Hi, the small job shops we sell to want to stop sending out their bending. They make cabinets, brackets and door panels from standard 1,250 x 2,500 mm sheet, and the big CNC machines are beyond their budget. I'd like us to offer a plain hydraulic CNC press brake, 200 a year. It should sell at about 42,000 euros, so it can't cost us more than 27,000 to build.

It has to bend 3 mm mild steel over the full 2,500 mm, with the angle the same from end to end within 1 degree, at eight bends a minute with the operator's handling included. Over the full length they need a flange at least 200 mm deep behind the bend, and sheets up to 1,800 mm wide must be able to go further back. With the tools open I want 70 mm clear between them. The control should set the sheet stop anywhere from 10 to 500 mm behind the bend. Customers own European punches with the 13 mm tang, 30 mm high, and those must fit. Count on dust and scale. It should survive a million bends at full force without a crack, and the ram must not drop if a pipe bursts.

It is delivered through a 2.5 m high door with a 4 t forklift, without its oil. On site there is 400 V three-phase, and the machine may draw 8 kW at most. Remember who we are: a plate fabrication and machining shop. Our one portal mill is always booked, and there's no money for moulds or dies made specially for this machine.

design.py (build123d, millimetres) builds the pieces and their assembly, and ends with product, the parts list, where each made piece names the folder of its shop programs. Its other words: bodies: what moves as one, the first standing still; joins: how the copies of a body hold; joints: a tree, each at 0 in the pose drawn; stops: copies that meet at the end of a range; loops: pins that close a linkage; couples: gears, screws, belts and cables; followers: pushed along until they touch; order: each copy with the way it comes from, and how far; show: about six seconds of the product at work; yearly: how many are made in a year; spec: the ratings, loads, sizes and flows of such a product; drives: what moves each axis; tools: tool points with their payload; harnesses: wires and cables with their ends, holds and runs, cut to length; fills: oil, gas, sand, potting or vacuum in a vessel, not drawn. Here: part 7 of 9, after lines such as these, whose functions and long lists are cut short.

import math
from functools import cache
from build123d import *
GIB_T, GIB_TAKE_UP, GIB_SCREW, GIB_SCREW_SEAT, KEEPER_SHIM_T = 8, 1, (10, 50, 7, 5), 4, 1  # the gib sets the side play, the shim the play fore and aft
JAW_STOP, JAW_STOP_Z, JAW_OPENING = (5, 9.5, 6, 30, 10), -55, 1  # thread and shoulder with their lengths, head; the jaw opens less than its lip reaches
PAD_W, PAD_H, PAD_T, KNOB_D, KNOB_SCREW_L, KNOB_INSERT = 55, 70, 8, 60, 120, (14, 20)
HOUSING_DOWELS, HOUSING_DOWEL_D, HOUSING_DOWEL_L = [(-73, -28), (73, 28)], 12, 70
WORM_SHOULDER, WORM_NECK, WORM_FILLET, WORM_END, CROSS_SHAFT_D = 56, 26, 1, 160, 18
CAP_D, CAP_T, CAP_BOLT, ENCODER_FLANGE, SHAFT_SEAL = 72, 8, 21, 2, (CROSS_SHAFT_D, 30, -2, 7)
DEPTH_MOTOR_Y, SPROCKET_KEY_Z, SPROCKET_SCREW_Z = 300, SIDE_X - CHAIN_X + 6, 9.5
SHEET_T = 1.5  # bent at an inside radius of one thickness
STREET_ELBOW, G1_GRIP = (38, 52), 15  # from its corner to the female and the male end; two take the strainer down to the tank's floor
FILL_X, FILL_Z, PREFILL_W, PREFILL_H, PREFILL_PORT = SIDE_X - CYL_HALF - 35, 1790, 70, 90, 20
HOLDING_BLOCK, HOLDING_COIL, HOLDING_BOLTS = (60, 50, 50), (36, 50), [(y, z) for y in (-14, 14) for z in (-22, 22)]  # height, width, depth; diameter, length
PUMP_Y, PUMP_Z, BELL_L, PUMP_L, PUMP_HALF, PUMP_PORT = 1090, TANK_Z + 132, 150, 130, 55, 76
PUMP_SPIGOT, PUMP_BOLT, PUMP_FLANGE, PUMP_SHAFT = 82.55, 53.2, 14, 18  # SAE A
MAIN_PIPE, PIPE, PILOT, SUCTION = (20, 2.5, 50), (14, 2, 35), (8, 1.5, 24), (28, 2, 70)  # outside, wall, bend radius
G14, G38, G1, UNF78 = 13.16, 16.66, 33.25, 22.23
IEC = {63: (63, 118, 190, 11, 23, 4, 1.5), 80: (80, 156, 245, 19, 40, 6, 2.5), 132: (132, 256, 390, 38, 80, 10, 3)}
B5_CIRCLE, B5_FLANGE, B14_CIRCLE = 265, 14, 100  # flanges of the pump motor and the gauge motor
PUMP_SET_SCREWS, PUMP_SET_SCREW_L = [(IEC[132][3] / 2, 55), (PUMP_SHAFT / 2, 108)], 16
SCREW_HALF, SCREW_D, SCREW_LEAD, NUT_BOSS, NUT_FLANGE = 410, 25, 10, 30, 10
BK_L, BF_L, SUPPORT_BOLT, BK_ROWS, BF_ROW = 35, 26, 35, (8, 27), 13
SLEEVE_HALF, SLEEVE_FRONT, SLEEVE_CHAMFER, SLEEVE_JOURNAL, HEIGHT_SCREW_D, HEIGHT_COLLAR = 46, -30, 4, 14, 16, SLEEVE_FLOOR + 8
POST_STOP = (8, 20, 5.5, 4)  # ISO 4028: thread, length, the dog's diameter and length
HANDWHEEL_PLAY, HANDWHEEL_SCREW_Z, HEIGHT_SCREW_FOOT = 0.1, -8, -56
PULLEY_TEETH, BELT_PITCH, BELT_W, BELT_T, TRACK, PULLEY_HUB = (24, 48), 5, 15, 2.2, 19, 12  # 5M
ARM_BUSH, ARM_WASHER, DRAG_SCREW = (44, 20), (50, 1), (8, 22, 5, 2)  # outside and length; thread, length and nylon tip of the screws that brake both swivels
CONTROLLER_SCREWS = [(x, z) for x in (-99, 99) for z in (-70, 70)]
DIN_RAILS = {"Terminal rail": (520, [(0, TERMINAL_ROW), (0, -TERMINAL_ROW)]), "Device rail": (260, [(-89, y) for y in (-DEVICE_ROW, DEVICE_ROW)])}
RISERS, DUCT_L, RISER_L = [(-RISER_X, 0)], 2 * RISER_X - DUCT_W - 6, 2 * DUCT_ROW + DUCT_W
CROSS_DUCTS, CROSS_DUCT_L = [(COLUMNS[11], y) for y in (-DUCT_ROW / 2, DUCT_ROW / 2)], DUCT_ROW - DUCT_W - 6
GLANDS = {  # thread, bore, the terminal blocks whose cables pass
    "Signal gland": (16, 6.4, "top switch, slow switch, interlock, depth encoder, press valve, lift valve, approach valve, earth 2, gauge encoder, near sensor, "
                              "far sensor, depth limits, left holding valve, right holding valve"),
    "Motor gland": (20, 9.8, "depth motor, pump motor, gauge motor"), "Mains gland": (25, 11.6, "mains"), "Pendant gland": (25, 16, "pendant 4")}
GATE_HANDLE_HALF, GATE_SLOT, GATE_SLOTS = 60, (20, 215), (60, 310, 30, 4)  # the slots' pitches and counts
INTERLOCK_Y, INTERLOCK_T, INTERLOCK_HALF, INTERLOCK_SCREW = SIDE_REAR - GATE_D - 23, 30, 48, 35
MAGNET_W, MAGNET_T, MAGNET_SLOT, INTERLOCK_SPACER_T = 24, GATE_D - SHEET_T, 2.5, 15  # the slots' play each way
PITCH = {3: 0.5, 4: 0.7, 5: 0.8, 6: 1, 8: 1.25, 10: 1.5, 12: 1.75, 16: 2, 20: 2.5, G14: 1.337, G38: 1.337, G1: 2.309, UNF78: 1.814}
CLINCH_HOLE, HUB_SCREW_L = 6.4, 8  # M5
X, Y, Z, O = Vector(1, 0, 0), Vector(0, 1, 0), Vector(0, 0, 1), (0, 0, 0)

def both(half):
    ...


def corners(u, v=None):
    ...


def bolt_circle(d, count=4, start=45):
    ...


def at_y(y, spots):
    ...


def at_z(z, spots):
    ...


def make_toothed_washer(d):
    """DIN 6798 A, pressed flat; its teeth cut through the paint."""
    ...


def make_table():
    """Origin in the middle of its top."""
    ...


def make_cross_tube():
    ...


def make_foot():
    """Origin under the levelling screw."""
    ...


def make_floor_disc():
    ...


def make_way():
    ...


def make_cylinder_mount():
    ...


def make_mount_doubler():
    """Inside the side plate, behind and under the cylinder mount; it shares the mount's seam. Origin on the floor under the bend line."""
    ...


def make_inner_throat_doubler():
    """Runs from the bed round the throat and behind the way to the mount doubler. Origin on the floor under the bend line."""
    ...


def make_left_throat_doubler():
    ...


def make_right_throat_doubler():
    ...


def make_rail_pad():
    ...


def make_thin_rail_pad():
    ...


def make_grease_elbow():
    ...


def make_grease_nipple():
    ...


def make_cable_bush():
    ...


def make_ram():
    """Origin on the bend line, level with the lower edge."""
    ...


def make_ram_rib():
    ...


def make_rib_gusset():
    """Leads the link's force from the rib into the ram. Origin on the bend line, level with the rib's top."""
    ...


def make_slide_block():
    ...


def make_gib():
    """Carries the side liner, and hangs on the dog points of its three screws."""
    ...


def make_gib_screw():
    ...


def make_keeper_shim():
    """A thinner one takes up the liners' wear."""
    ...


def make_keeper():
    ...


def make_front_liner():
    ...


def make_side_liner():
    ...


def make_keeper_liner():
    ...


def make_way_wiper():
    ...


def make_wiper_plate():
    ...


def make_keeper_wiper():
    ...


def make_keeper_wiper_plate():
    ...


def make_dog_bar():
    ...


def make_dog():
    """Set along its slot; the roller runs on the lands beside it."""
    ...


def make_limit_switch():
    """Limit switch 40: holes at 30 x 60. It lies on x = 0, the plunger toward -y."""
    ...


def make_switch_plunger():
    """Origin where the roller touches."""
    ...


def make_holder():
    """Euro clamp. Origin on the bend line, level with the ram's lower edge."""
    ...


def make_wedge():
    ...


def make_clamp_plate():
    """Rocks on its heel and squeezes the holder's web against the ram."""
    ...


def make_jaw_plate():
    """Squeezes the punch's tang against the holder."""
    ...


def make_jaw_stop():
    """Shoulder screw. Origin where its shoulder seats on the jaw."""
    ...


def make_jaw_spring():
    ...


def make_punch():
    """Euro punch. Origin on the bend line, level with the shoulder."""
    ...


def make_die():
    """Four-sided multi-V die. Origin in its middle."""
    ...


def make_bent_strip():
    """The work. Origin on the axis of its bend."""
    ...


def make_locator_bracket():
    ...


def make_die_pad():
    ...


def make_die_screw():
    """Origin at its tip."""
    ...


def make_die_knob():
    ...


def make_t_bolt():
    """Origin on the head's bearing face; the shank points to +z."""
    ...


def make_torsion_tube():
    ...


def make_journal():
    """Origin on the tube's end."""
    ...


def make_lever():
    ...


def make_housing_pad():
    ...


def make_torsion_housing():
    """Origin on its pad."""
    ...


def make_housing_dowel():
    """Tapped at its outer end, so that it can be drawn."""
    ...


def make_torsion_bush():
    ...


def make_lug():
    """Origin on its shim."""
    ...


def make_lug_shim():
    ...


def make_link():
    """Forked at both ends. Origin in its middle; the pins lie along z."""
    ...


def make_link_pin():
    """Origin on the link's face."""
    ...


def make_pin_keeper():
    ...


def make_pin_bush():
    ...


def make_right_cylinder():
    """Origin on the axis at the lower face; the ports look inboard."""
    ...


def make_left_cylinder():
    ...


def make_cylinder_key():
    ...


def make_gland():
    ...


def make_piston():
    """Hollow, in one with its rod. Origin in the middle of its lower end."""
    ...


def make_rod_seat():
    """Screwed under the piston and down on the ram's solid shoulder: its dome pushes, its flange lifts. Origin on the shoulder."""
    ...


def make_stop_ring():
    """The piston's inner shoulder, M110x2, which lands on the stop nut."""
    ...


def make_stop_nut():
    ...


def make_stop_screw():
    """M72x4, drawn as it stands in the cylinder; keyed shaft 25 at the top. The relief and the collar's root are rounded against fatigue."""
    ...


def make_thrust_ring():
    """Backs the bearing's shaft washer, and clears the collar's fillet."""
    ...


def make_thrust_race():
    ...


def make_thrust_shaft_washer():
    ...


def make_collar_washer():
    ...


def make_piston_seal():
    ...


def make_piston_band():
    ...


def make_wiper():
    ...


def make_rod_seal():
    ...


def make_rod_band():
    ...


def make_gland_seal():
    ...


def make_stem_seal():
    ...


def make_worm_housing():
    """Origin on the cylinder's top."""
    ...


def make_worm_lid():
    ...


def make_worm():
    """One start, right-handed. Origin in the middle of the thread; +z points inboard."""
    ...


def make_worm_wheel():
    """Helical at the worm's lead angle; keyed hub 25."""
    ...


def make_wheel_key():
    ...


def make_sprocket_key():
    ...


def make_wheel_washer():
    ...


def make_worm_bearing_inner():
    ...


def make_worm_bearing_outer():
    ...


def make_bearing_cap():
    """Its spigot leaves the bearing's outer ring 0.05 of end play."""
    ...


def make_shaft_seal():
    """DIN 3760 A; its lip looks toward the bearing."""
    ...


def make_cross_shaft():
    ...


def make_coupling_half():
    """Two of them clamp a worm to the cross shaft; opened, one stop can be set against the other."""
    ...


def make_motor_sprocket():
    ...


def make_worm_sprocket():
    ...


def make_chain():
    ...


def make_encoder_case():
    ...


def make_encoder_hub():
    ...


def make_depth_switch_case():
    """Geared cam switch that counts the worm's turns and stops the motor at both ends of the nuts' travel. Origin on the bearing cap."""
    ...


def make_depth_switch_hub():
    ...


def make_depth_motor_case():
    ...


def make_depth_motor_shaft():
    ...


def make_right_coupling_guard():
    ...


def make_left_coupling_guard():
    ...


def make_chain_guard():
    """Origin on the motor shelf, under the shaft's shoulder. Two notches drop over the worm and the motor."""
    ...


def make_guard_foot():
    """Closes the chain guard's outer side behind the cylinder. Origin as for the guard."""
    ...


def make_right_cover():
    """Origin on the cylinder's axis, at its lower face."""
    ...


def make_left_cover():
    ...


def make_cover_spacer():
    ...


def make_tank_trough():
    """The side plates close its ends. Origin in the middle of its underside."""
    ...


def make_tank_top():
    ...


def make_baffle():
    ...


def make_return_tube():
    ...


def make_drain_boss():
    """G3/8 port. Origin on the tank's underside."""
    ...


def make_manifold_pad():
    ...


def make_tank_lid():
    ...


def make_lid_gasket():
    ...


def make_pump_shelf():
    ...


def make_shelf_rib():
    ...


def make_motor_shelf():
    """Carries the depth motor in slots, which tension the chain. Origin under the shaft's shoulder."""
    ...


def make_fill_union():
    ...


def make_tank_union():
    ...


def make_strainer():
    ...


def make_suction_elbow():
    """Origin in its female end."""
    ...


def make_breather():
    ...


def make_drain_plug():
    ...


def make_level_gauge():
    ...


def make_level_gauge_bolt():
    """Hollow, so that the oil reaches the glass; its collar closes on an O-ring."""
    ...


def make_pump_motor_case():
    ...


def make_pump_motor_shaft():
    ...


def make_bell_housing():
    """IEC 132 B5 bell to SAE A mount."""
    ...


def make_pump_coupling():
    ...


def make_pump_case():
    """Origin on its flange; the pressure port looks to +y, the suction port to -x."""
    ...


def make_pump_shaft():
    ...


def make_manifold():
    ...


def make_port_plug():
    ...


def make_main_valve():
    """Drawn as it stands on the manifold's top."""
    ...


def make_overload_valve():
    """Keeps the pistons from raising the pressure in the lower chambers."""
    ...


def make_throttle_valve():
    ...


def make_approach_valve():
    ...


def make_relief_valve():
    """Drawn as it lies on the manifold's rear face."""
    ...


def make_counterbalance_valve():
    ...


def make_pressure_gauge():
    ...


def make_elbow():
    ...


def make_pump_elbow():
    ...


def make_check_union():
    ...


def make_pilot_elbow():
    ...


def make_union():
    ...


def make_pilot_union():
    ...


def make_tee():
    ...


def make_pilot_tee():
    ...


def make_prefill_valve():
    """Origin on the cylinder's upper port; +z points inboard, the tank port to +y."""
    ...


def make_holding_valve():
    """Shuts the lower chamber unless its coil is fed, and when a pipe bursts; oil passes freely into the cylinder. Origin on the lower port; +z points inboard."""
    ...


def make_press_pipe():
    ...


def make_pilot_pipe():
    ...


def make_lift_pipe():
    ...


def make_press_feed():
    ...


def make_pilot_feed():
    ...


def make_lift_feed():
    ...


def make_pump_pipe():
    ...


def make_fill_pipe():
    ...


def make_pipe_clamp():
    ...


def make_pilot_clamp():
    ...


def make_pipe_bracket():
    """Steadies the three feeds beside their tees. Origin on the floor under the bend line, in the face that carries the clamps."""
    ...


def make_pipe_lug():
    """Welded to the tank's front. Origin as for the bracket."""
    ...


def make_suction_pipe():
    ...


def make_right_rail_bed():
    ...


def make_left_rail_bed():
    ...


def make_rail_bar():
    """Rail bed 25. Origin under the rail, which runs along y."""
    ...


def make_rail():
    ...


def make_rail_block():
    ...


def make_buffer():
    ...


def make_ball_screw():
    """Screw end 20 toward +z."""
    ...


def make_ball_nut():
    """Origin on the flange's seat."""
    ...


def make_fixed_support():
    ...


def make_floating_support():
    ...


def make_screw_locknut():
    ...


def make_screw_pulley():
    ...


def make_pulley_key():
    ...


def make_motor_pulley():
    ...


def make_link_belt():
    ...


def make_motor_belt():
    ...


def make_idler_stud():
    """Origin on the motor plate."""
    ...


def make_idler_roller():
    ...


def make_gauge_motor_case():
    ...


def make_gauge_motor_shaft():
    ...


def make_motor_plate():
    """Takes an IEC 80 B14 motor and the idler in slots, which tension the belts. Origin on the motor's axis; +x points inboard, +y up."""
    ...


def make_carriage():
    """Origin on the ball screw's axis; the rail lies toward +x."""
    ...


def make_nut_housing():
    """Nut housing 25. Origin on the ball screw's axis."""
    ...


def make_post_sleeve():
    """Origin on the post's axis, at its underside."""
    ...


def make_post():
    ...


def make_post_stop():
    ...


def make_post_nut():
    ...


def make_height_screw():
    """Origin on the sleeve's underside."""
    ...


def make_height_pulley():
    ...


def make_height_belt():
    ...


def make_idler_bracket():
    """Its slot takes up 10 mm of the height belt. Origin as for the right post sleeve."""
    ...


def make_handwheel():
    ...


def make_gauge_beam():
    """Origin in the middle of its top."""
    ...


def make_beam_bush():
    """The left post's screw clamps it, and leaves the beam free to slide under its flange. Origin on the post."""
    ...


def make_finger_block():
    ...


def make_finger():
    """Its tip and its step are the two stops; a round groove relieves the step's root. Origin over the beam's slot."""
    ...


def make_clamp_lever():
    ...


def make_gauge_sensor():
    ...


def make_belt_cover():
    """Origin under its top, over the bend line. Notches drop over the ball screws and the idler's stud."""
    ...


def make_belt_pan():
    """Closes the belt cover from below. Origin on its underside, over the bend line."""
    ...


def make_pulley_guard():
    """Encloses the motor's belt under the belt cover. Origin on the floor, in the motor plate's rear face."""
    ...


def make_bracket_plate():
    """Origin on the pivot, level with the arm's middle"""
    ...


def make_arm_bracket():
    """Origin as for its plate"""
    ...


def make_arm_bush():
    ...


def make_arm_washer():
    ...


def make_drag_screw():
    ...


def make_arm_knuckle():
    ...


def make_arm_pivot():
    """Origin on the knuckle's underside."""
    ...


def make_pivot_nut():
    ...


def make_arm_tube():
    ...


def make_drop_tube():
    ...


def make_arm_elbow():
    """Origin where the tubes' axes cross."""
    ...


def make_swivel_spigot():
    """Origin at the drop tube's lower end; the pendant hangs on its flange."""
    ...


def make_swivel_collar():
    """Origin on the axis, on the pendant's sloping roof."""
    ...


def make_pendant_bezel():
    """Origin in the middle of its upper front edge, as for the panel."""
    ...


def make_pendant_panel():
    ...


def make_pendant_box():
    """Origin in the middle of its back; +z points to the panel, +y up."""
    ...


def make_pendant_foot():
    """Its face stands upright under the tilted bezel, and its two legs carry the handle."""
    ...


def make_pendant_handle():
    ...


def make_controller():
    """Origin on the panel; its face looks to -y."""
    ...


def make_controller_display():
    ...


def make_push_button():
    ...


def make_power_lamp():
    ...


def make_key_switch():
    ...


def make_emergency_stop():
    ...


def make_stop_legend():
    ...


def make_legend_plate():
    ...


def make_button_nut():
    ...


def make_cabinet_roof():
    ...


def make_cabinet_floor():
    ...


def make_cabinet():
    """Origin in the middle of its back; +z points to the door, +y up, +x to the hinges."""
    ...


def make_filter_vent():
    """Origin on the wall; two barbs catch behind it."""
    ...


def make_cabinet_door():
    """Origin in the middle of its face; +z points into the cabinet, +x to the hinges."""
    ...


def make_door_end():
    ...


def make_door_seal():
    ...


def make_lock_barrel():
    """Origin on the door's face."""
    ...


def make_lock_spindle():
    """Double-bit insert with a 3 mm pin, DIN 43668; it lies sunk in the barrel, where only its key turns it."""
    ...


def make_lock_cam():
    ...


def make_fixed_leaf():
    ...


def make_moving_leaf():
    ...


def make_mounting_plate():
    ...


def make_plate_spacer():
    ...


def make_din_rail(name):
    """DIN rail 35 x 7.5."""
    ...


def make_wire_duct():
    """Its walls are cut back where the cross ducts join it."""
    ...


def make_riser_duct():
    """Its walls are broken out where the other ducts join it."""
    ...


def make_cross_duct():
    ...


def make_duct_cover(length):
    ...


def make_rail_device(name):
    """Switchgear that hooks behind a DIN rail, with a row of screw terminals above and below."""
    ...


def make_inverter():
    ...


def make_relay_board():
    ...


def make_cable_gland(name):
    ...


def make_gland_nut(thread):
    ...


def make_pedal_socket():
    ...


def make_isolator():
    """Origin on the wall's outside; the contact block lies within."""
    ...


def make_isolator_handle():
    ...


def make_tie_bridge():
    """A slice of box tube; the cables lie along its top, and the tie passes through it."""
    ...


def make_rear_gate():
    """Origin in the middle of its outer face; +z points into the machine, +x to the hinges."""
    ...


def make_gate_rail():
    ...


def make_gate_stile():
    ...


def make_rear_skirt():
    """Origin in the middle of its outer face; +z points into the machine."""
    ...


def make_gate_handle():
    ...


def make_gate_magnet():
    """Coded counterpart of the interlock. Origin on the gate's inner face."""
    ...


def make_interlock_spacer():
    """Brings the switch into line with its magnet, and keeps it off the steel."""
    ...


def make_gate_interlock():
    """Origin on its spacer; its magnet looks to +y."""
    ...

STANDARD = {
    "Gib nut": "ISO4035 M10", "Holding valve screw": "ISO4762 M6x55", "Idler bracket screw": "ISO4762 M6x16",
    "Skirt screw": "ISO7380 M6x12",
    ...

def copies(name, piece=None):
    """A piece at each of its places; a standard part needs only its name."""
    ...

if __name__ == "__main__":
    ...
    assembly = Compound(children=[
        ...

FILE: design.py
        *copies("Table", make_table()),  # Table
        *copies("Cross tube", make_cross_tube()),  # Cross tube
        *copies("Foot", make_foot()),  # Foot
        *copies("Floor disc", make_floor_disc()),  # Floor disc
        *copies("Levelling screw"),  # Levelling screw
        *copies("Way", make_way()),  # Way
        *copies("Cylinder mount", make_cylinder_mount()),  # Cylinder mount
        *copies("Mount doubler", make_mount_doubler()),  # Mount doubler
        *copies("Inner throat doubler", make_inner_throat_doubler()),  # Inner throat doubler
        *copies("Left throat doubler", make_left_throat_doubler()),  # Left throat doubler
        *copies("Right throat doubler", make_right_throat_doubler()),  # Right throat doubler
        *copies("Rail pad", make_rail_pad()),  # Rail pad
        *copies("Thin rail pad", make_thin_rail_pad()),  # Thin rail pad
        *copies("Grease elbow", make_grease_elbow()),  # Grease elbow
        *copies("Cable bush", make_cable_bush()),  # Cable bush
        *copies("Ram", make_ram()),  # Ram
        *copies("Ram rib", make_ram_rib()),  # Ram rib
        *copies("Rib gusset", make_rib_gusset()),  # Rib gusset
        *copies("Slide block", make_slide_block()),  # Slide block
        *copies("Slide screw"),  # Slide screw
        *copies("Front liner", make_front_liner()),  # Front liner
        *copies("Side liner", make_side_liner()),  # Side liner
        *copies("Gib", make_gib()),  # Gib
        *copies("Gib screw", make_gib_screw()),  # Gib screw
        *copies("Gib nut"),  # Gib nut
        *copies("Keeper shim", make_keeper_shim()),  # Keeper shim
        *copies("Keeper", make_keeper()),  # Keeper
        *copies("Keeper liner", make_keeper_liner()),  # Keeper liner
        *copies("Keeper screw"),  # Keeper screw
        *copies("Grease nipple", make_grease_nipple()),  # Grease nipple
        *copies("Way wiper", make_way_wiper()),  # Way wiper
        *copies("Wiper plate", make_wiper_plate()),  # Wiper plate
        *copies("Wiper screw"),  # Wiper screw
        *copies("Keeper wiper", make_keeper_wiper()),  # Keeper wiper
        *copies("Keeper wiper plate", make_keeper_wiper_plate()),  # Keeper wiper plate
        *copies("Keeper wiper screw"),  # Keeper wiper screw
        *copies("Dog bar", make_dog_bar()),  # Dog bar
        *copies("Dog bar screw"),  # Dog bar screw
        *copies("Dog", make_dog()),  # Dog
        *copies("Dog screw"),  # Dog screw
        *copies("Limit switch", make_limit_switch()),  # Limit switch
        *copies("Switch plunger", make_switch_plunger()),  # Switch plunger
        *copies("Switch screw"),  # Switch screw
        *copies("Holder", make_holder()),  # Holder
        *copies("Wedge", make_wedge()),  # Wedge
        *copies("Wedge screw"),  # Wedge screw
        *copies("Clamp plate", make_clamp_plate()),  # Clamp plate
        *copies("Jaw plate", make_jaw_plate()),  # Jaw plate
        *copies("Holder screw"),  # Holder screw
        *copies("Jaw screw"),  # Jaw screw
        *copies("Jaw spring", make_jaw_spring()),  # Jaw spring
        *copies("Jaw stop", make_jaw_stop()),  # Jaw stop
        *copies("Punch", make_punch()),  # Punch
        *copies("Die", make_die()),  # Die
        *copies("Bent strip", make_bent_strip()),  # Bent strip
        *copies("Locator bracket", make_locator_bracket()),  # Locator bracket
        *copies("Locator bolt"),  # Locator bolt
        *copies("Die pad", make_die_pad()),  # Die pad
        *copies("Die screw", make_die_screw()),  # Die screw
        *copies("Die knob", make_die_knob()),  # Die knob
        *copies("Table bolt", make_t_bolt()),  # Table bolt
        *copies("Table washer"),  # Table washer
        *copies("Table nut"),  # Table nut
        *copies("Torsion tube", make_torsion_tube()),  # Torsion tube
        *copies("Journal", make_journal()),  # Journal
        *copies("Lever", make_lever()),  # Lever
        *copies("Housing pad", make_housing_pad()),  # Housing pad
        *copies("Torsion housing", make_torsion_housing()),  # Torsion housing
        *copies("Torsion bush", make_torsion_bush()),  # Torsion bush
        *copies("Housing screw"),  # Housing screw
        *copies("Housing dowel", make_housing_dowel()),  # Housing dowel
        *copies("Lug", make_lug()),  # Lug
        *copies("Lug shim", make_lug_shim()),  # Lug shim
        *copies("Lug bolt"),  # Lug bolt
        *copies("Link", make_link()),  # Link
        *copies("Link pin", make_link_pin()),  # Link pin
        *copies("Pin bush", make_pin_bush()),  # Pin bush
        *copies("Pin keeper", make_pin_keeper()),  # Pin keeper
        *copies("Pin keeper bolt"),  # Pin keeper bolt
        *copies("Left cylinder", make_left_cylinder()),  # Left cylinder
        *copies("Right cylinder", make_right_cylinder()),  # Right cylinder
        *copies("Cylinder key", make_cylinder_key()),  # Cylinder key
        *copies("Key screw"),  # Key screw
        *copies("Cylinder screw"),  # Cylinder screw
        *copies("Gland", make_gland()),  # Gland
        *copies("Gland screw"),  # Gland screw
        *copies("Wiper", make_wiper()),  # Wiper
        *copies("Rod seal", make_rod_seal()),  # Rod seal
        *copies("Rod band", make_rod_band()),  # Rod band
        *copies("Gland seal", make_gland_seal()),  # Gland seal
        *copies("Stem seal", make_stem_seal()),  # Stem seal
        *copies("Piston", make_piston()),  # Piston
        *copies("Piston seal", make_piston_seal()),  # Piston seal
        *copies("Piston band", make_piston_band()),  # Piston band
        *copies("Guide pin"),  # Guide pin
        *copies("Stop ring", make_stop_ring()),  # Stop ring
        *copies("Ring lock screw"),  # Ring lock screw
        *copies("Stop nut", make_stop_nut()),  # Stop nut
        *copies("Stop screw", make_stop_screw()),  # Stop screw
        *copies("Thrust race", make_thrust_race()),  # Thrust race

        *copies("Thrust shaft washer", make_thrust_shaft_washer()),  # Thrust shaft washer
        *copies("Thrust ring", make_thrust_ring()),  # Thrust ring
        *copies("Collar washer", make_collar_washer()),  # Collar washer
        *copies("Rod seat", make_rod_seat()),  # Rod seat
        *copies("Lifting screw"),  # Lifting screw
        *copies("Seat screw"),  # Seat screw
        *copies("Worm housing", make_worm_housing()),  # Worm housing
        *copies("Worm lid", make_worm_lid()),  # Worm lid
        *copies("Worm box screw"),  # Worm box screw
        *copies("Worm", make_worm()),  # Worm
        *copies("Worm wheel", make_worm_wheel()),  # Worm wheel
        *copies("Wheel key", make_wheel_key()),  # Wheel key
        *copies("Wheel washer", make_wheel_washer()),  # Wheel washer
        *copies("Wheel bolt"),  # Wheel bolt
        *copies("Worm bearing inner", make_worm_bearing_inner()),  # Worm bearing inner
        *copies("Worm bearing outer", make_worm_bearing_outer()),  # Worm bearing outer
        *copies("Bearing cap", make_bearing_cap()),  # Bearing cap
        *copies("Shaft seal", make_shaft_seal()),  # Shaft seal
        *copies("Cap screw"),  # Cap screw
        *copies("Cross shaft", make_cross_shaft()),  # Cross shaft
        *copies("Coupling half", make_coupling_half()),  # Coupling half
        *copies("Coupling screw"),  # Coupling screw
        *copies("Motor sprocket", make_motor_sprocket()),  # Motor sprocket
        *copies("Worm sprocket", make_worm_sprocket()),  # Worm sprocket
        *copies("Sprocket key", make_sprocket_key()),  # Sprocket key
        *copies("Sprocket screw"),  # Sprocket screw
        *copies("Chain", make_chain()),  # Chain
        *copies("Depth motor case", make_depth_motor_case()),  # Depth motor case
        *copies("Depth motor shaft", make_depth_motor_shaft()),  # Depth motor shaft
        *copies("Depth motor washer"),  # Depth motor washer
        *copies("Depth motor bolt"),  # Depth motor bolt
        *copies("Depth motor nut"),  # Depth motor nut
        *copies("Encoder case", make_encoder_case()),  # Encoder case
        *copies("Encoder hub", make_encoder_hub()),  # Encoder hub
        *copies("Depth switch case", make_depth_switch_case()),  # Depth switch case
        *copies("Depth switch hub", make_depth_switch_hub()),  # Depth switch hub
        *copies("Chain guard", make_chain_guard()),  # Chain guard
        *copies("Guard foot", make_guard_foot()),  # Guard foot
        *copies("Left coupling guard", make_left_coupling_guard()),  # Left coupling guard
        *copies("Right coupling guard", make_right_coupling_guard()),  # Right coupling guard
        *copies("Guard screw"),  # Guard screw
        *copies("Tank trough", make_tank_trough()),  # Tank trough
        *copies("Tank top", make_tank_top()),  # Tank top
        *copies("Baffle", make_baffle()),  # Baffle
        *copies("Return tube", make_return_tube()),  # Return tube
        *copies("Manifold pad", make_manifold_pad()),  # Manifold pad
        *copies("Lid gasket", make_lid_gasket()),  # Lid gasket
        *copies("Tank lid", make_tank_lid()),  # Tank lid
        *copies("Lid bolt"),  # Lid bolt
        *copies("Pump shelf", make_pump_shelf()),  # Pump shelf
        *copies("Shelf rib", make_shelf_rib()),  # Shelf rib
        *copies("Motor shelf", make_motor_shelf()),  # Motor shelf
        *copies("Fill union", make_fill_union()),  # Fill union
        *copies("Tank union", make_tank_union()),  # Tank union
        *copies("Suction elbow", make_suction_elbow()),  # Suction elbow
        *copies("Strainer", make_strainer()),  # Strainer
        *copies("Breather", make_breather()),  # Breather
        *copies("Drain boss", make_drain_boss()),  # Drain boss
        *copies("Drain plug", make_drain_plug()),  # Drain plug
        *copies("Level gauge", make_level_gauge()),  # Level gauge
        *copies("Level gauge bolt", make_level_gauge_bolt()),  # Level gauge bolt
        *copies("Level gauge nut"),  # Level gauge nut
        *copies("Pump motor case", make_pump_motor_case()),  # Pump motor case
        *copies("Pump motor shaft", make_pump_motor_shaft()),  # Pump motor shaft
        *copies("Pump motor bolt"),  # Pump motor bolt
        *copies("Bell housing", make_bell_housing()),  # Bell housing
        *copies("Bell bolt"),  # Bell bolt
        *copies("Pump coupling", make_pump_coupling()),  # Pump coupling
        *copies("Pump coupling screw"),  # Pump coupling screw
        *copies("Pump case", make_pump_case()),  # Pump case
        *copies("Pump shaft", make_pump_shaft()),  # Pump shaft
        *copies("Pump bolt"),  # Pump bolt
        *copies("Manifold", make_manifold()),  # Manifold
        *copies("Manifold screw"),  # Manifold screw
        *copies("Port plug", make_port_plug()),  # Port plug
        *copies("Port ring"),  # Port ring
        *copies("Stack ring"),  # Stack ring
        *copies("Prefill ring"),  # Prefill ring
        *copies("Level gauge ring"),  # Level gauge ring
        *copies("Main valve", make_main_valve()),  # Main valve
        *copies("Main valve screw"),  # Main valve screw
        *copies("Overload valve", make_overload_valve()),  # Overload valve
        *copies("Throttle valve", make_throttle_valve()),  # Throttle valve
        *copies("Approach valve", make_approach_valve()),  # Approach valve
        *copies("Stack stud"),  # Stack stud
        *copies("Stack nut"),  # Stack nut
        *copies("Relief valve", make_relief_valve()),  # Relief valve
        *copies("Relief valve screw"),  # Relief valve screw
        *copies("Counterbalance valve", make_counterbalance_valve()),  # Counterbalance valve
        *copies("Pressure gauge", make_pressure_gauge()),  # Pressure gauge
        *copies("Check union", make_check_union()),  # Check union
        *copies("Pump elbow", make_pump_elbow()),  # Pump elbow
        *copies("Union", make_union()),  # Union
        *copies("Pilot union", make_pilot_union()),  # Pilot union
        *copies("Elbow", make_elbow()),  # Elbow
        *copies("Pilot elbow", make_pilot_elbow()),  # Pilot elbow
        *copies("Tee", make_tee()),  # Tee
        *copies("Pilot tee", make_pilot_tee()),  # Pilot tee
        *copies("Prefill valve", make_prefill_valve()),  # Prefill valve
        *copies("Prefill screw"),  # Prefill screw
        *copies("Holding valve", make_holding_valve()),  # Holding valve
        *copies("Holding valve screw"),  # Holding valve screw
        *copies("Press pipe", make_press_pipe()),  # Press pipe
        *copies("Pilot pipe", make_pilot_pipe()),  # Pilot pipe
        *copies("Lift pipe", make_lift_pipe()),  # Lift pipe
        *copies("Press feed", make_press_feed()),  # Press feed
        *copies("Pilot feed", make_pilot_feed()),  # Pilot feed
        *copies("Lift feed", make_lift_feed()),  # Lift feed
        *copies("Pump pipe", make_pump_pipe()),  # Pump pipe
        *copies("Fill pipe", make_fill_pipe()),  # Fill pipe
        *copies("Suction pipe", make_suction_pipe()),  # Suction pipe
        *copies("Pipe lug", make_pipe_lug()),  # Pipe lug
        *copies("Pipe bracket", make_pipe_bracket()),  # Pipe bracket
        *copies("Pipe bracket bolt"),  # Pipe bracket bolt
        *copies("Pipe clamp", make_pipe_clamp()),  # Pipe clamp
        *copies("Pilot clamp", make_pilot_clamp()),  # Pilot clamp
        *copies("Pipe clamp screw"),  # Pipe clamp screw
        *copies("Left rail bed", make_left_rail_bed()),  # Left rail bed
        *copies("Right rail bed", make_right_rail_bed()),  # Right rail bed
        *copies("Rail bed screw"),  # Rail bed screw
        *copies("Rail bar", make_rail_bar()),  # Rail bar
        *copies("Rail", make_rail()),  # Rail
        *copies("Rail screw"),  # Rail screw
        *copies("Rail block", make_rail_block()),  # Rail block
        *copies("Gauge buffer", make_buffer()),  # Gauge buffer
        *copies("Buffer screw"),  # Buffer screw
        *copies("Ball screw", make_ball_screw()),  # Ball screw
        *copies("Ball nut", make_ball_nut()),  # Ball nut
        *copies("Ball nut screw"),  # Ball nut screw
        *copies("Fixed support", make_fixed_support()),  # Fixed support
        *copies("Floating support", make_floating_support()),  # Floating support
        *copies("Support screw"),  # Support screw
        *copies("Screw locknut", make_screw_locknut()),  # Screw locknut
        *copies("Screw pulley", make_screw_pulley()),  # Screw pulley
        *copies("Pulley key", make_pulley_key()),  # Pulley key
        *copies("Motor pulley", make_motor_pulley()),  # Motor pulley
        *copies("Pulley screw"),  # Pulley screw
        *copies("Link belt", make_link_belt()),  # Link belt
        *copies("Motor belt", make_motor_belt()),  # Motor belt
        *copies("Gauge motor case", make_gauge_motor_case()),  # Gauge motor case
        *copies("Gauge motor shaft", make_gauge_motor_shaft()),  # Gauge motor shaft
        *copies("Gauge motor washer"),  # Gauge motor washer
        *copies("Gauge motor bolt"),  # Gauge motor bolt
        *copies("Motor plate", make_motor_plate()),  # Motor plate
        *copies("Idler stud", make_idler_stud()),  # Idler stud
        *copies("Idler roller", make_idler_roller()),  # Idler roller
        *copies("Idler washer"),  # Idler washer
        *copies("Idler nut"),  # Idler nut
        *copies("Encoder screw"),  # Encoder screw
        *copies("Carriage", make_carriage()),  # Carriage
        *copies("Carriage screw"),  # Carriage screw
        *copies("Nut housing", make_nut_housing()),  # Nut housing
        *copies("Nut housing screw"),  # Nut housing screw
        *copies("Post sleeve", make_post_sleeve()),  # Post sleeve
        *copies("Sleeve screw"),  # Sleeve screw
        *copies("Height screw", make_height_screw()),  # Height screw
        *copies("Height pulley", make_height_pulley()),  # Height pulley
        *copies("Height belt", make_height_belt()),  # Height belt
        *copies("Idler bracket", make_idler_bracket()),  # Idler bracket
        *copies("Idler bracket screw"),  # Idler bracket screw
        *copies("Handwheel", make_handwheel()),  # Handwheel
        *copies("Handwheel screw"),  # Handwheel screw
        *copies("Post", make_post()),  # Post
        *copies("Post nut", make_post_nut()),  # Post nut
        *copies("Post stop", make_post_stop()),  # Post stop
        *copies("Post stop nut"),  # Post stop nut
        *copies("Post screw"),  # Post screw
        *copies("Beam bush", make_beam_bush()),  # Beam bush
        *copies("Gauge beam", make_gauge_beam()),  # Gauge beam
        *copies("Finger stop"),  # Finger stop
        *copies("Finger block", make_finger_block()),  # Finger block
        *copies("Finger", make_finger()),  # Finger
        *copies("Finger screw"),  # Finger screw
        *copies("Finger bolt", make_t_bolt()),  # Finger bolt
        *copies("Clamp lever", make_clamp_lever()),  # Clamp lever
        *copies("Gauge sensor", make_gauge_sensor()),  # Gauge sensor
        *copies("Sensor screw"),  # Sensor screw
        *copies("Left cover", make_left_cover()),  # Left cover
        *copies("Right cover", make_right_cover()),  # Right cover
        *copies("Cover spacer", make_cover_spacer()),  # Cover spacer
        *copies("Cover screw"),  # Cover screw
        *copies("Belt cover", make_belt_cover()),  # Belt cover
        *copies("Belt cover screw"),  # Belt cover screw
        *copies("Belt pan", make_belt_pan()),  # Belt pan
        *copies("Pulley guard", make_pulley_guard()),  # Pulley guard
        *copies("Pulley guard screw"),  # Pulley guard screw
        *copies("Arm bracket", make_arm_bracket()),  # Arm bracket
        *copies("Bracket plate", make_bracket_plate()),  # Bracket plate
        *copies("Bracket screw"),  # Bracket screw
        *copies("Arm knuckle", make_arm_knuckle()),  # Arm knuckle
        *copies("Arm pivot", make_arm_pivot()),  # Arm pivot
        *copies("Pivot nut", make_pivot_nut()),  # Pivot nut
        *copies("Arm bush", make_arm_bush()),  # Arm bush
        *copies("Arm washer", make_arm_washer()),  # Arm washer
        *copies("Drag screw", make_drag_screw()),  # Drag screw
        *copies("Swing pin"),  # Swing pin
        *copies("Arm tube", make_arm_tube()),  # Arm tube
        *copies("Arm elbow", make_arm_elbow()),  # Arm elbow
        *copies("Drop tube", make_drop_tube()),  # Drop tube
        *copies("Swivel spigot", make_swivel_spigot()),  # Swivel spigot
        *copies("Arm screw"),  # Arm screw
        *copies("Spigot screw"),  # Spigot screw
        *copies("Swivel collar", make_swivel_collar()),  # Swivel collar
        *copies("Collar screw"),  # Collar screw
        *copies("Pendant box", make_pendant_box()),  # Pendant box
        *copies("Pendant bezel", make_pendant_bezel()),  # Pendant bezel
        *copies("Pendant panel", make_pendant_panel()),  # Pendant panel
        *copies("Pendant screw"),  # Pendant screw
        *copies("Pendant foot", make_pendant_foot()),  # Pendant foot
        *copies("Pendant foot screw"),  # Pendant foot screw
        *copies("Pendant handle", make_pendant_handle()),  # Pendant handle
        *copies("Handle screw"),  # Handle screw
        *copies("Controller", make_controller()),  # Controller
        *copies("Controller display", make_controller_display()),  # Controller display
        *copies("Controller screw"),  # Controller screw
        *copies("Power lamp", make_power_lamp()),  # Power lamp
        *copies("Key switch", make_key_switch()),  # Key switch
        *copies("Start button", make_push_button()),  # Start button
        *copies("Stop button", make_push_button()),  # Stop button
        *copies("Emergency stop", make_emergency_stop()),  # Emergency stop
        *copies("Legend plate", make_legend_plate()),  # Legend plate
        *copies("Stop legend", make_stop_legend()),  # Stop legend
        *copies("Button nut", make_button_nut()),  # Button nut
        *copies("Cabinet", make_cabinet()),  # Cabinet
        *copies("Cabinet roof", make_cabinet_roof()),  # Cabinet roof
        *copies("Cabinet floor", make_cabinet_floor()),  # Cabinet floor
        *copies("Plate spacer", make_plate_spacer()),  # Plate spacer
        *copies("Mounting plate", make_mounting_plate()),  # Mounting plate
        *copies("Cabinet bolt"),  # Cabinet bolt
        *copies("Terminal rail", make_din_rail("Terminal rail")),  # Terminal rail
        *copies("Device rail", make_din_rail("Device rail")),  # Device rail
        *copies("Wire duct", make_wire_duct()),  # Wire duct
        *copies("Duct cover", make_duct_cover(DUCT_L)),  # Duct cover
        *copies("Riser duct", make_riser_duct()),  # Riser duct
        *copies("Riser cover", make_duct_cover(RISER_L)),  # Riser cover
        *copies("Cross duct", make_cross_duct()),  # Cross duct
        *copies("Cross duct cover", make_duct_cover(CROSS_DUCT_L)),  # Cross duct cover
        *copies("Inverter", make_inverter()),  # Inverter
        *copies("Plate screw"),  # Plate screw
        *copies("Main breaker", make_rail_device("Main breaker")),  # Main breaker
        *copies("Pump breaker", make_rail_device("Pump breaker")),  # Pump breaker
        *copies("Axis breaker", make_rail_device("Axis breaker")),  # Axis breaker
        *copies("Depth breaker", make_rail_device("Depth breaker")),  # Depth breaker
        *copies("Pump contactor", make_rail_device("Pump contactor")),  # Pump contactor
        *copies("Depth contactor", make_rail_device("Depth contactor")),  # Depth contactor
        *copies("Control breaker", make_rail_device("Control breaker")),  # Control breaker
        *copies("Power supply", make_rail_device("Power supply")),  # Power supply
        *copies("Safety relay", make_rail_device("Safety relay")),  # Safety relay
        *copies("Pedal relay", make_rail_device("Pedal relay")),  # Pedal relay
        *copies("Fuse block", make_rail_device("Fuse block")),  # Fuse block
        *copies("Terminal block", make_rail_device("Terminal block")),  # Terminal block
        *copies("Board standoff"),  # Board standoff
        *copies("Relay board", make_relay_board()),  # Relay board
        *copies("Board screw"),  # Board screw
        *copies("Signal gland", make_cable_gland("Signal gland")),  # Signal gland
        *copies("Motor gland", make_cable_gland("Motor gland")),  # Motor gland
        *copies("Mains gland", make_cable_gland("Mains gland")),  # Mains gland
        *copies("Pendant gland", make_cable_gland("Pendant gland")),  # Pendant gland
        *copies("Pedal socket", make_pedal_socket()),  # Pedal socket
        *copies("Small gland nut", make_gland_nut(16)),  # Small gland nut
        *copies("Gland nut", make_gland_nut(20)),  # Gland nut
        *copies("Large gland nut", make_gland_nut(25)),  # Large gland nut
        *copies("Filter vent", make_filter_vent()),  # Filter vent
        *copies("Earth stud"),  # Earth stud
        *copies("Earth lock washer", make_toothed_washer(6)),  # Earth lock washer
        *copies("Earth washer"),  # Earth washer
        *copies("Earth nut"),  # Earth nut
        *copies("Frame lock washer", make_toothed_washer(8)),  # Frame lock washer
        *copies("Frame earth washer"),  # Frame earth washer
        *copies("Frame earth bolt"),  # Frame earth bolt
        *copies("Tie bridge", make_tie_bridge()),  # Tie bridge
        *copies("Isolator", make_isolator()),  # Isolator
        *copies("Isolator handle", make_isolator_handle()),  # Isolator handle
        *copies("Cabinet door", make_cabinet_door()),  # Cabinet door
        *copies("Door end", make_door_end()),  # Door end
        *copies("Door seal", make_door_seal()),  # Door seal
        *copies("Lock barrel", make_lock_barrel()),  # Lock barrel
        *copies("Lock spindle", make_lock_spindle()),  # Lock spindle
        *copies("Lock cam", make_lock_cam()),  # Lock cam
        *copies("Cam bolt"),  # Cam bolt
        *copies("Fixed leaf", make_fixed_leaf()),  # Fixed leaf
        *copies("Moving leaf", make_moving_leaf()),  # Moving leaf
        *copies("Leaf screw"),  # Leaf screw
        *copies("Leaf nut"),  # Leaf nut
        *copies("Rear gate", make_rear_gate()),  # Rear gate
        *copies("Gate rail", make_gate_rail()),  # Gate rail
        *copies("Gate stile", make_gate_stile()),  # Gate stile
        *copies("Gate buffer", make_buffer()),  # Gate buffer
        *copies("Rear skirt", make_rear_skirt()),  # Rear skirt
        *copies("Skirt screw"),  # Skirt screw
        *copies("Gate handle", make_gate_handle()),  # Gate handle
        *copies("Gate handle screw"),  # Gate handle screw
        *copies("Gate magnet", make_gate_magnet()),  # Gate magnet
        *copies("Gate magnet screw"),  # Gate magnet screw
        *copies("Interlock spacer", make_interlock_spacer()),  # Interlock spacer
        *copies("Gate interlock", make_gate_interlock()),  # Gate interlock
        *copies("Interlock screw"),  # Interlock screw
    ])

# ======== The product

WHITE, BLUE, GREY, SLATE = "#ebeaee paint", "#1b56a8 paint", "#b9c1ca paint", "#38566e paint"
BRIGHT, DARK, ZINC, BLACK, PALE = "steel", "blackened steel", "zinc steel", "black plastic", "light grey plastic"
S235, S355, C45, ALLOY, DC01 = "mild steel S235", "structural steel S355", "steel C45", "alloy steel 42CrMo4", "steel DC01"
ALUMINIUM, BRONZE = "aluminium 6061-T6", "bronze CuSn12"

MADE = [  # material, finish, pieces
    (S355, WHITE, "Left side plate, Right side plate, Bed, Ram, Ram rib, Rib gusset, Cylinder mount, Mount doubler, Torsion tube, Lever, "
                  "Inner throat doubler, Left throat doubler, Right throat doubler"),
    (S355, BRIGHT, "Table, Way, Journal"),
    (S235, WHITE, "Cross tube, Foot, Housing pad, Tank trough, Tank top, Baffle, Return tube, Drain boss, Manifold pad, Tank lid, Pump shelf, Shelf rib, Motor shelf, "
                  "Motor plate, Left rail bed, Right rail bed, Rail bar, Carriage, Nut housing, Worm lid, Arm tube, Drop tube, Arm bracket, Bracket plate, Tie bridge, "
                  "Pipe lug, Pipe bracket, Rail pad, Thin rail pad"),
    (S235, ZINC, "Floor disc, Locator bracket, Die pad, Pin keeper, Dog bar, Idler bracket, Cover spacer, Plate spacer, Press pipe, Pilot pipe, Lift pipe, Press feed, "
                 "Pilot feed, Lift feed, Pump pipe, Fill pipe, Suction pipe"),
    (C45, DARK, "Holder, Clamp plate, Jaw plate, Slide block, Gib, Keeper, Dog, Lug, Link, Bearing cap, Coupling half, Finger block"),
    (C45, BRIGHT, "Wedge, Cylinder key, Rod seat, Cross shaft, Post, Height screw, Gauge beam, Beam bush, Finger, Arm pivot, Swivel spigot, Manifold"),
    (C45, WHITE, "Left cylinder, Right cylinder, Torsion housing"),
    (C45, "chrome", "Piston"),
    (ALLOY, BRIGHT, "Punch, Die, Link pin, Stop ring, Stop nut, Stop screw, Thrust ring, Worm"),
    ("spring steel", DARK, "Jaw spring"),
    ("ductile iron", DARK, "Gland"),
    ("ductile iron", WHITE, "Worm housing"),
    ("cast iron", WHITE, "Post sleeve"),
    (BRONZE, "bronze", "Worm wheel, Collar washer, Post nut"),
    ("PTFE slideway liner", "#6b5a48 plastic", "Front liner, Side liner, Keeper liner"),
    ("rubber NBR", "black rubber", "Lid gasket, Way wiper, Keeper wiper"),
    ("foam", "black rubber", "Door seal"),
    (DC01, BLUE, "Left cover, Right cover, Rear gate, Rear skirt, Cabinet, Cabinet roof, Cabinet floor, Cabinet door, Door end"),
    (DC01, WHITE, "Belt cover, Belt pan, Pulley guard, Chain guard, Guard foot, Left coupling guard, Right coupling guard"),
    (DC01, GREY, "Pendant box"),
    (DC01, SLATE, "Pendant panel"),
    (DC01, ZINC, "Wiper plate, Keeper wiper plate"),
    (DC01, BRIGHT, "Keeper shim, Lug shim"),
    (S235, BLUE, "Gate rail, Gate stile"),
    ("galvanised steel DX51D", ZINC, "Mounting plate"),
    (ALUMINIUM, GREY, "Pendant bezel, Pendant foot"),
    (ALUMINIUM, "aluminium", "Interlock spacer"),
    (ALUMINIUM, "#8ba2bb paint", "Arm knuckle, Arm elbow, Swivel collar"),
    ("stainless steel 304", "chrome", "Pendant handle"),
    ("FR4", "green plastic", "Relay board"),
]


def threads(male, d, pitch, points, way, length):
    return [{"male": male, "d": d, "pitch": pitch, "from": Vector(p), "to": Vector(p) + way * length} for p in points]


def tapped(d, points, way, depth):
    return threads(False, d, PITCH[d], points, way, depth)


def stud(d, pitch, length):
    return threads(True, d, pitch, [O], -Z, length)


def tipped_thread(d, length, _, tip):
    return threads(True, d, PITCH[d], [(0, 0, tip)], Z, length - tip)


G38_STUD, DEVICE_THREAD = stud(G38, 1.337, 12), stud(22, 1.5, 16)
BOUGHT = [  # pieces, what is bought, finish, grams of each piece, threads of the first
    ("Grease elbow", "extended grease nipple 90 deg M10x1", DARK, [45], stud(10, 1, 10)),
    ("Grease nipple", "grease nipple M6", ZINC, [4], stud(6, 1, 5)),
    ("Cable bush", "nylon cable bush 40", BLACK, [12], []),
    ("Limit switch, Switch plunger", "roller plunger limit switch 40, 24 V 3 A", SLATE, [190, 35], []),
    ("Die screw, Die knob", "star knob screw 60, M12x120", "brass", [120, 55], threads(True, 12, 1.75, [O], Z, KNOB_SCREW_L)),
    *[(name, "T-slot bolt DIN 787 M10x12x63", ZINC, [58], threads(True, 10, 1.5, [(0, 0, 8)], Z, 55)) for name in ("Table bolt", "Finger bolt")],
    ("Bent strip", "workpiece of 1.5 mm sheet steel", BRIGHT, [3750], []),
    ("Jaw stop", "shoulder screw ISO 7379 6x30, M5", DARK, [10], stud(5, PITCH[5], JAW_STOP[1])),
    ("Gib screw", "dog-point set screw ISO 4028 M10x50", DARK, [24], tipped_thread(*GIB_SCREW)),
    ("Housing dowel", "pull dowel ISO 8735 12x70, M6 inside", BRIGHT, [58], tapped(6, [(0, 0, HOUSING_DOWEL_L)], -Z, 12)),
    ("Torsion bush", "flanged bronze bush 70x80x50", "bronze", [610], []),
    ("Pin bush", "bronze bush 35x42x40", "bronze", [150], []),
    ("Wiper", "rod wiper 125x133x5, rubber PU", "black rubber", [10], []),
    ("Rod seal", "U-ring seal 125x140x11, rubber PU", "black rubber", [35], []),
    ("Gland seal", "static seal ring 145x150x4, rubber NBR", "black rubber", [6], []),
    ("Stem seal", "rotary pressure seal 75x85x8, rubber PU", "black rubber", [8], []),
    ("Piston seal", "piston seal 135x120x10, rubber PU", "black rubber", [36], []),
    ("Rod band", "PTFE guide strip 125x128x20", "#6b5a48 plastic", [26], []),
    ("Piston band", "PTFE guide strip 132x135x15", "#6b5a48 plastic", [20], []),
    ("Thrust race, Thrust shaft washer", "cylindrical roller thrust bearing 81215, static 490 kN", BRIGHT, [490, 310], []),
    ("Worm bearing inner, Worm bearing outer", "BEARING 6204", BRIGHT, [36, 74], []),
    ("Wheel key", "parallel key DIN 6885 A 8x7x25", BRIGHT, [10], []),
    ("Sprocket key", "parallel key DIN 6885 A 6x6x16", BRIGHT, [4], []),
    ("Pulley key", "parallel key DIN 6885 A 5x5x32", BRIGHT, [6], []),
    ("Shaft seal", "radial shaft seal DIN 3760 A 18x30x7, rubber NBR", "black rubber", [5], []),
    ("Wheel washer", "shaft end washer 8.4x32x3", ZINC, [18], []),
    ("Motor sprocket", "sprocket 06B, 15 teeth", DARK, [90], tapped(5, [(IEC[63][3] / 2, 0, SPROCKET_SCREW_Z)], X, HUB_SCREW_L)),
    ("Worm sprocket", "sprocket 06B, 30 teeth", DARK, [300], tapped(5, [(CROSS_SHAFT_D / 2, 0, SPROCKET_SCREW_Z)], X, HUB_SCREW_L)),
    ("Chain", "roller chain 06B, 72 links", DARK, [280], []),
    ("Depth motor case, Depth motor shaft", "three-phase motor IEC 63 B3, 400 V 180 W 1400 rpm", SLATE, [4400, 90], []),
    ("Gauge motor case, Gauge motor shaft", "three-phase motor IEC 80 B14, 400 V 550 W 1450 rpm", SLATE, [9300, 360], tapped(6, at_z(0, bolt_circle(B14_CIRCLE)), -Z, 14)),
    ("Pump motor case, Pump motor shaft", "three-phase motor IEC 132S B35, 400 V 5500 W 1450 rpm", SLATE, [61500, 2460], []),
    ("Encoder case, Encoder hub", "hollow-shaft encoder 46 with clamp ring, bore 10, 24 V 1 W", BLACK, [130, 25], []),
    ("Depth switch case, Depth switch hub", "geared limit switch 1:1200, two break contacts 24 V 3 A, hollow shaft 10 with clamp ring", SLATE, [380, 25], []),
    ("Tank union", "weld-in tank union 28L, G1 inside", ZINC, [330], threads(True, G1, 2.309, [(0, 0, -5)], -Z, 17)),
    ("Fill union", "weld-in tank union 28L", ZINC, [270], []),
    ("Strainer", "suction strainer G1, 125 um", ZINC, [220], threads(False, G1, 2.309, [O], Z, 16)),
    ("Breather", "filler breather G1", BLACK, [120], stud(G1, 2.309, 14)),
    ("Drain plug", "magnetic drain plug G3/8", ZINC, [40], G38_STUD),
    ("Level gauge", "oil level gauge 76", PALE, [90], []),
    ("Level gauge bolt", "banjo bolt M10x35 with collar", ZINC, [35], stud(10, PITCH[10], 35)),
    ("Suction elbow", "street elbow G1, EN 10242 A4", DARK, [210], threads(False, G1, 2.309, [O], Z, 16) + threads(True, G1, 2.309, [(STREET_ELBOW[1], 0, STREET_ELBOW[0])], -X, 17)),
    ("Bell housing", "bell housing 300, IEC 132 to SAE A", "aluminium", [3400],
     tapped(12, at_z(0, bolt_circle(B5_CIRCLE)), Z, 20) + tapped(10, [(x, 0, BELL_L) for x in both(PUMP_BOLT)], -Z, 22)),
    ("Pump coupling", "jaw coupling 38, bores 38 and 18", "aluminium", [1100], tapped(8, at_y(0, PUMP_SET_SCREWS), X, 21)),
    ("Pump case, Pump shaft", "two-stage gear pump 8 + 3.2 ml, the second unloaded from 140 bar, 315 bar, SAE A", DARK, [8600, 210],
     threads(False, G38, 1.337, [(0, PUMP_HALF, PUMP_PORT)], -Y, 14)),
    ("Main valve", "4/3 solenoid valve NG10, tandem centre, 24 V 35 W", SLATE, [5900], []),
    ("Overload valve", "sandwich relief valve NG6, 315 bar", SLATE, [1700], []),
    ("Throttle valve", "sandwich throttle valve NG6", SLATE, [1000], []),
    ("Approach valve", "2/2 solenoid seat valve NG6, 24 V 30 W", SLATE, [1500], []),
    ("Relief valve", "pilot relief valve size 10, 50 to 230 bar, with a sealed end stop", DARK, [2000], []),
    ("Counterbalance valve", "counterbalance cartridge 10 with reverse check", ZINC, [250], stud(UNF78, PITCH[UNF78], 12)),
    ("Pressure gauge", "pressure gauge 63, 400 bar, G1/4", ZINC, [260], stud(G14, 1.337, 12)),
    ("Prefill valve", "pilot-operated prefill valve size 20", DARK, [3000], threads(False, G38, 1.337, [(x, 0, PREFILL_W) for x in both(PREFILL_PORT)], -Z, 14)),
    ("Holding valve", "flanged load-holding valve: 2/2 solenoid seat valve 24 V 14 W, normally closed, with reverse check, rupture valve and relief at 315 bar", ZINC, [1400],
     threads(False, G38, 1.337, [(0, 0, HOLDING_BLOCK[2])], -Z, 14)),
    ("Port plug", "taper plug DIN 906 R1/4", DARK, [8], stud(G14, 1.337, 10)),
    ("Check union", "stud union 20S G3/8 with check valve", ZINC, [230], G38_STUD),
    ("Pump elbow", "adjustable elbow 20S G3/8", ZINC, [260], G38_STUD),
    ("Elbow", "adjustable elbow 14S G3/8", ZINC, [160], G38_STUD),
    ("Pilot elbow", "adjustable elbow 8S G3/8", ZINC, [140], G38_STUD),
    ("Union", "stud union 14S G3/8", ZINC, [140], G38_STUD),
    ("Pilot union", "stud union 8S G3/8", ZINC, [120], G38_STUD),
    ("Tee", "cutting-ring tee 14S", ZINC, [220], []),
    ("Pilot tee", "cutting-ring tee 8S", ZINC, [150], []),
    *[(name, f"half of a polypropylene pipe clamp DIN 3015, {size[0]}", "green plastic", [10], []) for name, size in (("Pipe clamp", PIPE), ("Pilot clamp", PILOT))],
    ("Rail, Rail block", "linear guide 25, rail 800 with flange blocks", BRIGHT, [2570, 590], []),
    *[(name, "buffer 24x30, rubber PU", "black rubber", [14], []) for name in ("Gauge buffer", "Gate buffer")],
    ("Ball screw, Ball nut", "ball screw 25x10 with flange nut", BRIGHT, [3300, 520], threads(True, 20, 1, [(0, 0, SCREW_HALF + BK_L - 2)], Z, 20)),
    ("Fixed support", "fixed support bearing BK 20", DARK, [1200], []),
    ("Floating support", "floating support bearing BF 20", DARK, [800], tapped(5, at_z(BF_L, corners(CAP_BOLT)), -Z, 12)),
    ("Screw locknut", "bearing locknut M20x1", DARK, [60], threads(False, 20, 1, [O], Z, 14)),
    ("Screw pulley", "double timing pulley 5M, 48 teeth", "aluminium", [450], tapped(5, [(8.5, 0, PULLEY_HUB / 2)], X, 8.5)),
    ("Motor pulley", "timing pulley 5M, 24 teeth", "aluminium", [60], tapped(5, [(9.5, 0, PULLEY_HUB / 2)], X, 7.5)),
    ("Link belt", "timing belt 5M-15, 4030 long", "black rubber", [230], []),
    ("Height belt", "timing belt 5M-15, 3615 long", "black rubber", [210], []),
    ("Height pulley", "timing pulley 5M, 36 teeth", "aluminium", [140], tapped(5, [(SLEEVE_JOURNAL / 2, 0, PULLEY_HUB / 2)], X, 10)),
    ("Motor belt", "timing belt 5M-15, 740 long", "black rubber", [45], []),
    ("Idler stud, Idler roller", "belt idler 40x22 with ball bearings, on a stud M10", ZINC, [130, 170], stud(10, 1.5, 24)),
    ("Handwheel", "handwheel 80 with grip, bore 14", BLACK, [130], tapped(5, [(SLEEVE_JOURNAL / 2, 0, HANDWHEEL_SCREW_Z)], X, HUB_SCREW_L)),
    ("Post stop", "dog-point set screw ISO 4028 M8x20", DARK, [5], tipped_thread(*POST_STOP)),
    ("Clamp lever", "clamp lever M10", BLACK, [110], tapped(10, [O], Z, 26)),
    ("Gauge sensor", "inductive proximity switch 24 V 0.3 W", "yellow plastic", [25], []),
    ("Pivot nut", "locknut KM 7, M35x1.5", DARK, [60], threads(False, 35, 1.5, [O], -Z, 8)),
    ("Arm bush", "wrapped bronze bush 40x44x20", "bronze", [45], []),
    ("Arm washer", "bronze thrust washer 40x50x1", "bronze", [6], []),
    ("Drag screw", "nylon-tipped set screw M8x20", DARK, [6], tipped_thread(*DRAG_SCREW)),
    ("Controller, Controller display", "two-axis press brake controller 24 V 15 W", "#2c5c80 plastic", [1100, 60], tapped(4, at_y(0, CONTROLLER_SCREWS), -Y, 7.5)),
    ("Power lamp", "pilot lamp 22, 24 V 0.5 W", "white plastic", [25], DEVICE_THREAD),
    ("Key switch", "key switch 22, 24 V 3 A", "chrome", [80], DEVICE_THREAD),
    ("Start button", "green push button 22, 24 V 3 A", "#2fbf8f plastic", [45], DEVICE_THREAD),
    ("Stop button", "red push button 22, two break contacts, 24 V 3 A", "#f06a3c plastic", [45], DEVICE_THREAD),
    ("Emergency stop", "emergency stop button 22, two break contacts, 24 V 3 A", "#f0452a plastic", [70], DEVICE_THREAD),
    ("Legend plate", "legend plate 22", PALE, [2], []),
    ("Stop legend", "emergency stop ring 62", "yellow plastic", [3], []),
    ("Button nut", "ring nut M22x1.5", BLACK, [3], threads(False, 22, 1.5, [O], Z, 7)),
    *[(name, f"DIN rail 35x7.5, {length} long", ZINC, [length // 3], []) for name, (length, _) in DIN_RAILS.items()],
    ("Wire duct", "slotted wire duct 40x60", PALE, [100], []),
    ("Riser duct", "wire duct 40x60", PALE, [130], []),
    ("Cross duct", "wire duct 40x60", PALE, [50], []),
    *[(name, "cover for wire duct 40", PALE, [grams], []) for name, grams in (("Duct cover", 50), ("Riser cover", 50), ("Cross duct cover", 20))],
    ("Inverter", "inverter 400 V 750 W", BLACK, [1200], []),

    ("Main breaker", "circuit breaker 3-pole 400 V 20 A", PALE, [360], []),
    ("Pump breaker", "motor protection breaker 400 V 9-14 A", PALE, [330], []),
    ("Axis breaker", "circuit breaker 3-pole 400 V 6 A", PALE, [360], []),
    ("Depth breaker", "motor protection breaker 400 V 0.4-0.63 A", PALE, [280], []),
    ("Control breaker", "circuit breaker 2-pole 400 V 2 A", PALE, [240], []),
    ("Pump contactor", "contactor 400 V 18 A, coil 24 V 5 W", PALE, [480], []),
    ("Depth contactor", "contactor 400 V 9 A, coil 24 V 5 W", PALE, [460], []),
    ("Power supply", "power supply 400 V to 24 V 240 W", PALE, [950], []),
    ("Safety relay", "safety relay with monitored reset, two contacts 6 A, 24 V 2 W", "yellow plastic", [190], []),
    ("Pedal relay", "two-channel safety relay with feedback loop, three contacts 6 A, 24 V 2 W", "yellow plastic", [170], []),
    ("Fuse block", "feed terminal bridged to four fuse terminals 5x20, 24 V, with fuses 2 A, 2 A, 2 A and 5 A", PALE, [90], []),
    ("Terminal block", "four rail terminals 6 mm2, 800 V 41 A", PALE, [55], []),
    *[(name, f"cable gland M{thread}", PALE, [thread - 8], stud(thread, 1.5, 10)) for name, (thread, *_) in GLANDS.items()],
    *[(name, f"gland nut M{d}", PALE, [3], threads(False, d, 1.5, [O], Z, 5)) for name, d in (("Small gland nut", 16), ("Gland nut", 20), ("Large gland nut", 25))],
    ("Filter vent", "snap-in filter vent 116, IP54", PALE, [90], []),
    ("Earth lock washer", "toothed lock washer DIN 6798 A 6.4", ZINC, [0.4], []),
    ("Frame lock washer", "toothed lock washer DIN 6798 A 8.4", ZINC, [0.8], []),
    ("Pedal socket", "pedal socket M20, 9 pins, 24 V 5 A", "chrome", [30], stud(20, 1.5, 16)),
    ("Isolator", "main switch 3-pole 400 V 25 A", BLACK, [150], threads(True, 22, 1.5, [(0, 0, -SHEET_T)], Z, 10 + SHEET_T)),
    ("Isolator handle", "padlockable handle 66 for a 22 hole", "red plastic", [60], threads(False, 22, 1.5, [O], Z, 12)),
    ("Lock barrel, Lock spindle", "quarter-turn lock for a double-bit key DIN 43668", "chrome", [50, 30], stud(22, 1.5, 30)),
    ("Lock cam", "cam 38 for quarter-turn lock", ZINC, [20], []),
    ("Fixed leaf, Moving leaf", "screw-on hinge 50x50, 180 deg", BLACK, [65, 55], []),
    ("Gate handle", "bow handle 120, M6", BLACK, [60], tapped(6, [(0, y, 0) for y in both(GATE_HANDLE_HALF)], Z, 17)),
    ("Gate magnet", "coded magnet for the interlock", "red plastic", [70], tapped(5, [(0, y, 0) for y in both(INTERLOCK_SCREW)], Z, MAGNET_T)),
    ("Gate interlock", "safety interlock switch with magnetic catch, 24 V 1 W", "red plastic", [160], []),
]
PIECES = {name: {"folder": name.lower().replace(" ", "_"), "material": material, "finish": finish} for material, finish, names in MADE for name in names.split(", ")}
PIECES |= {name: {"bought": size} for name, size in STANDARD.items()}
PIECES |= {name: {"bought": what, "finish": finish, "grams": grams[k], **({"threads": cut} if cut and not k else {})}
           for names, what, finish, grams, cut in BOUGHT for k, name in enumerate(names.split(", "))}
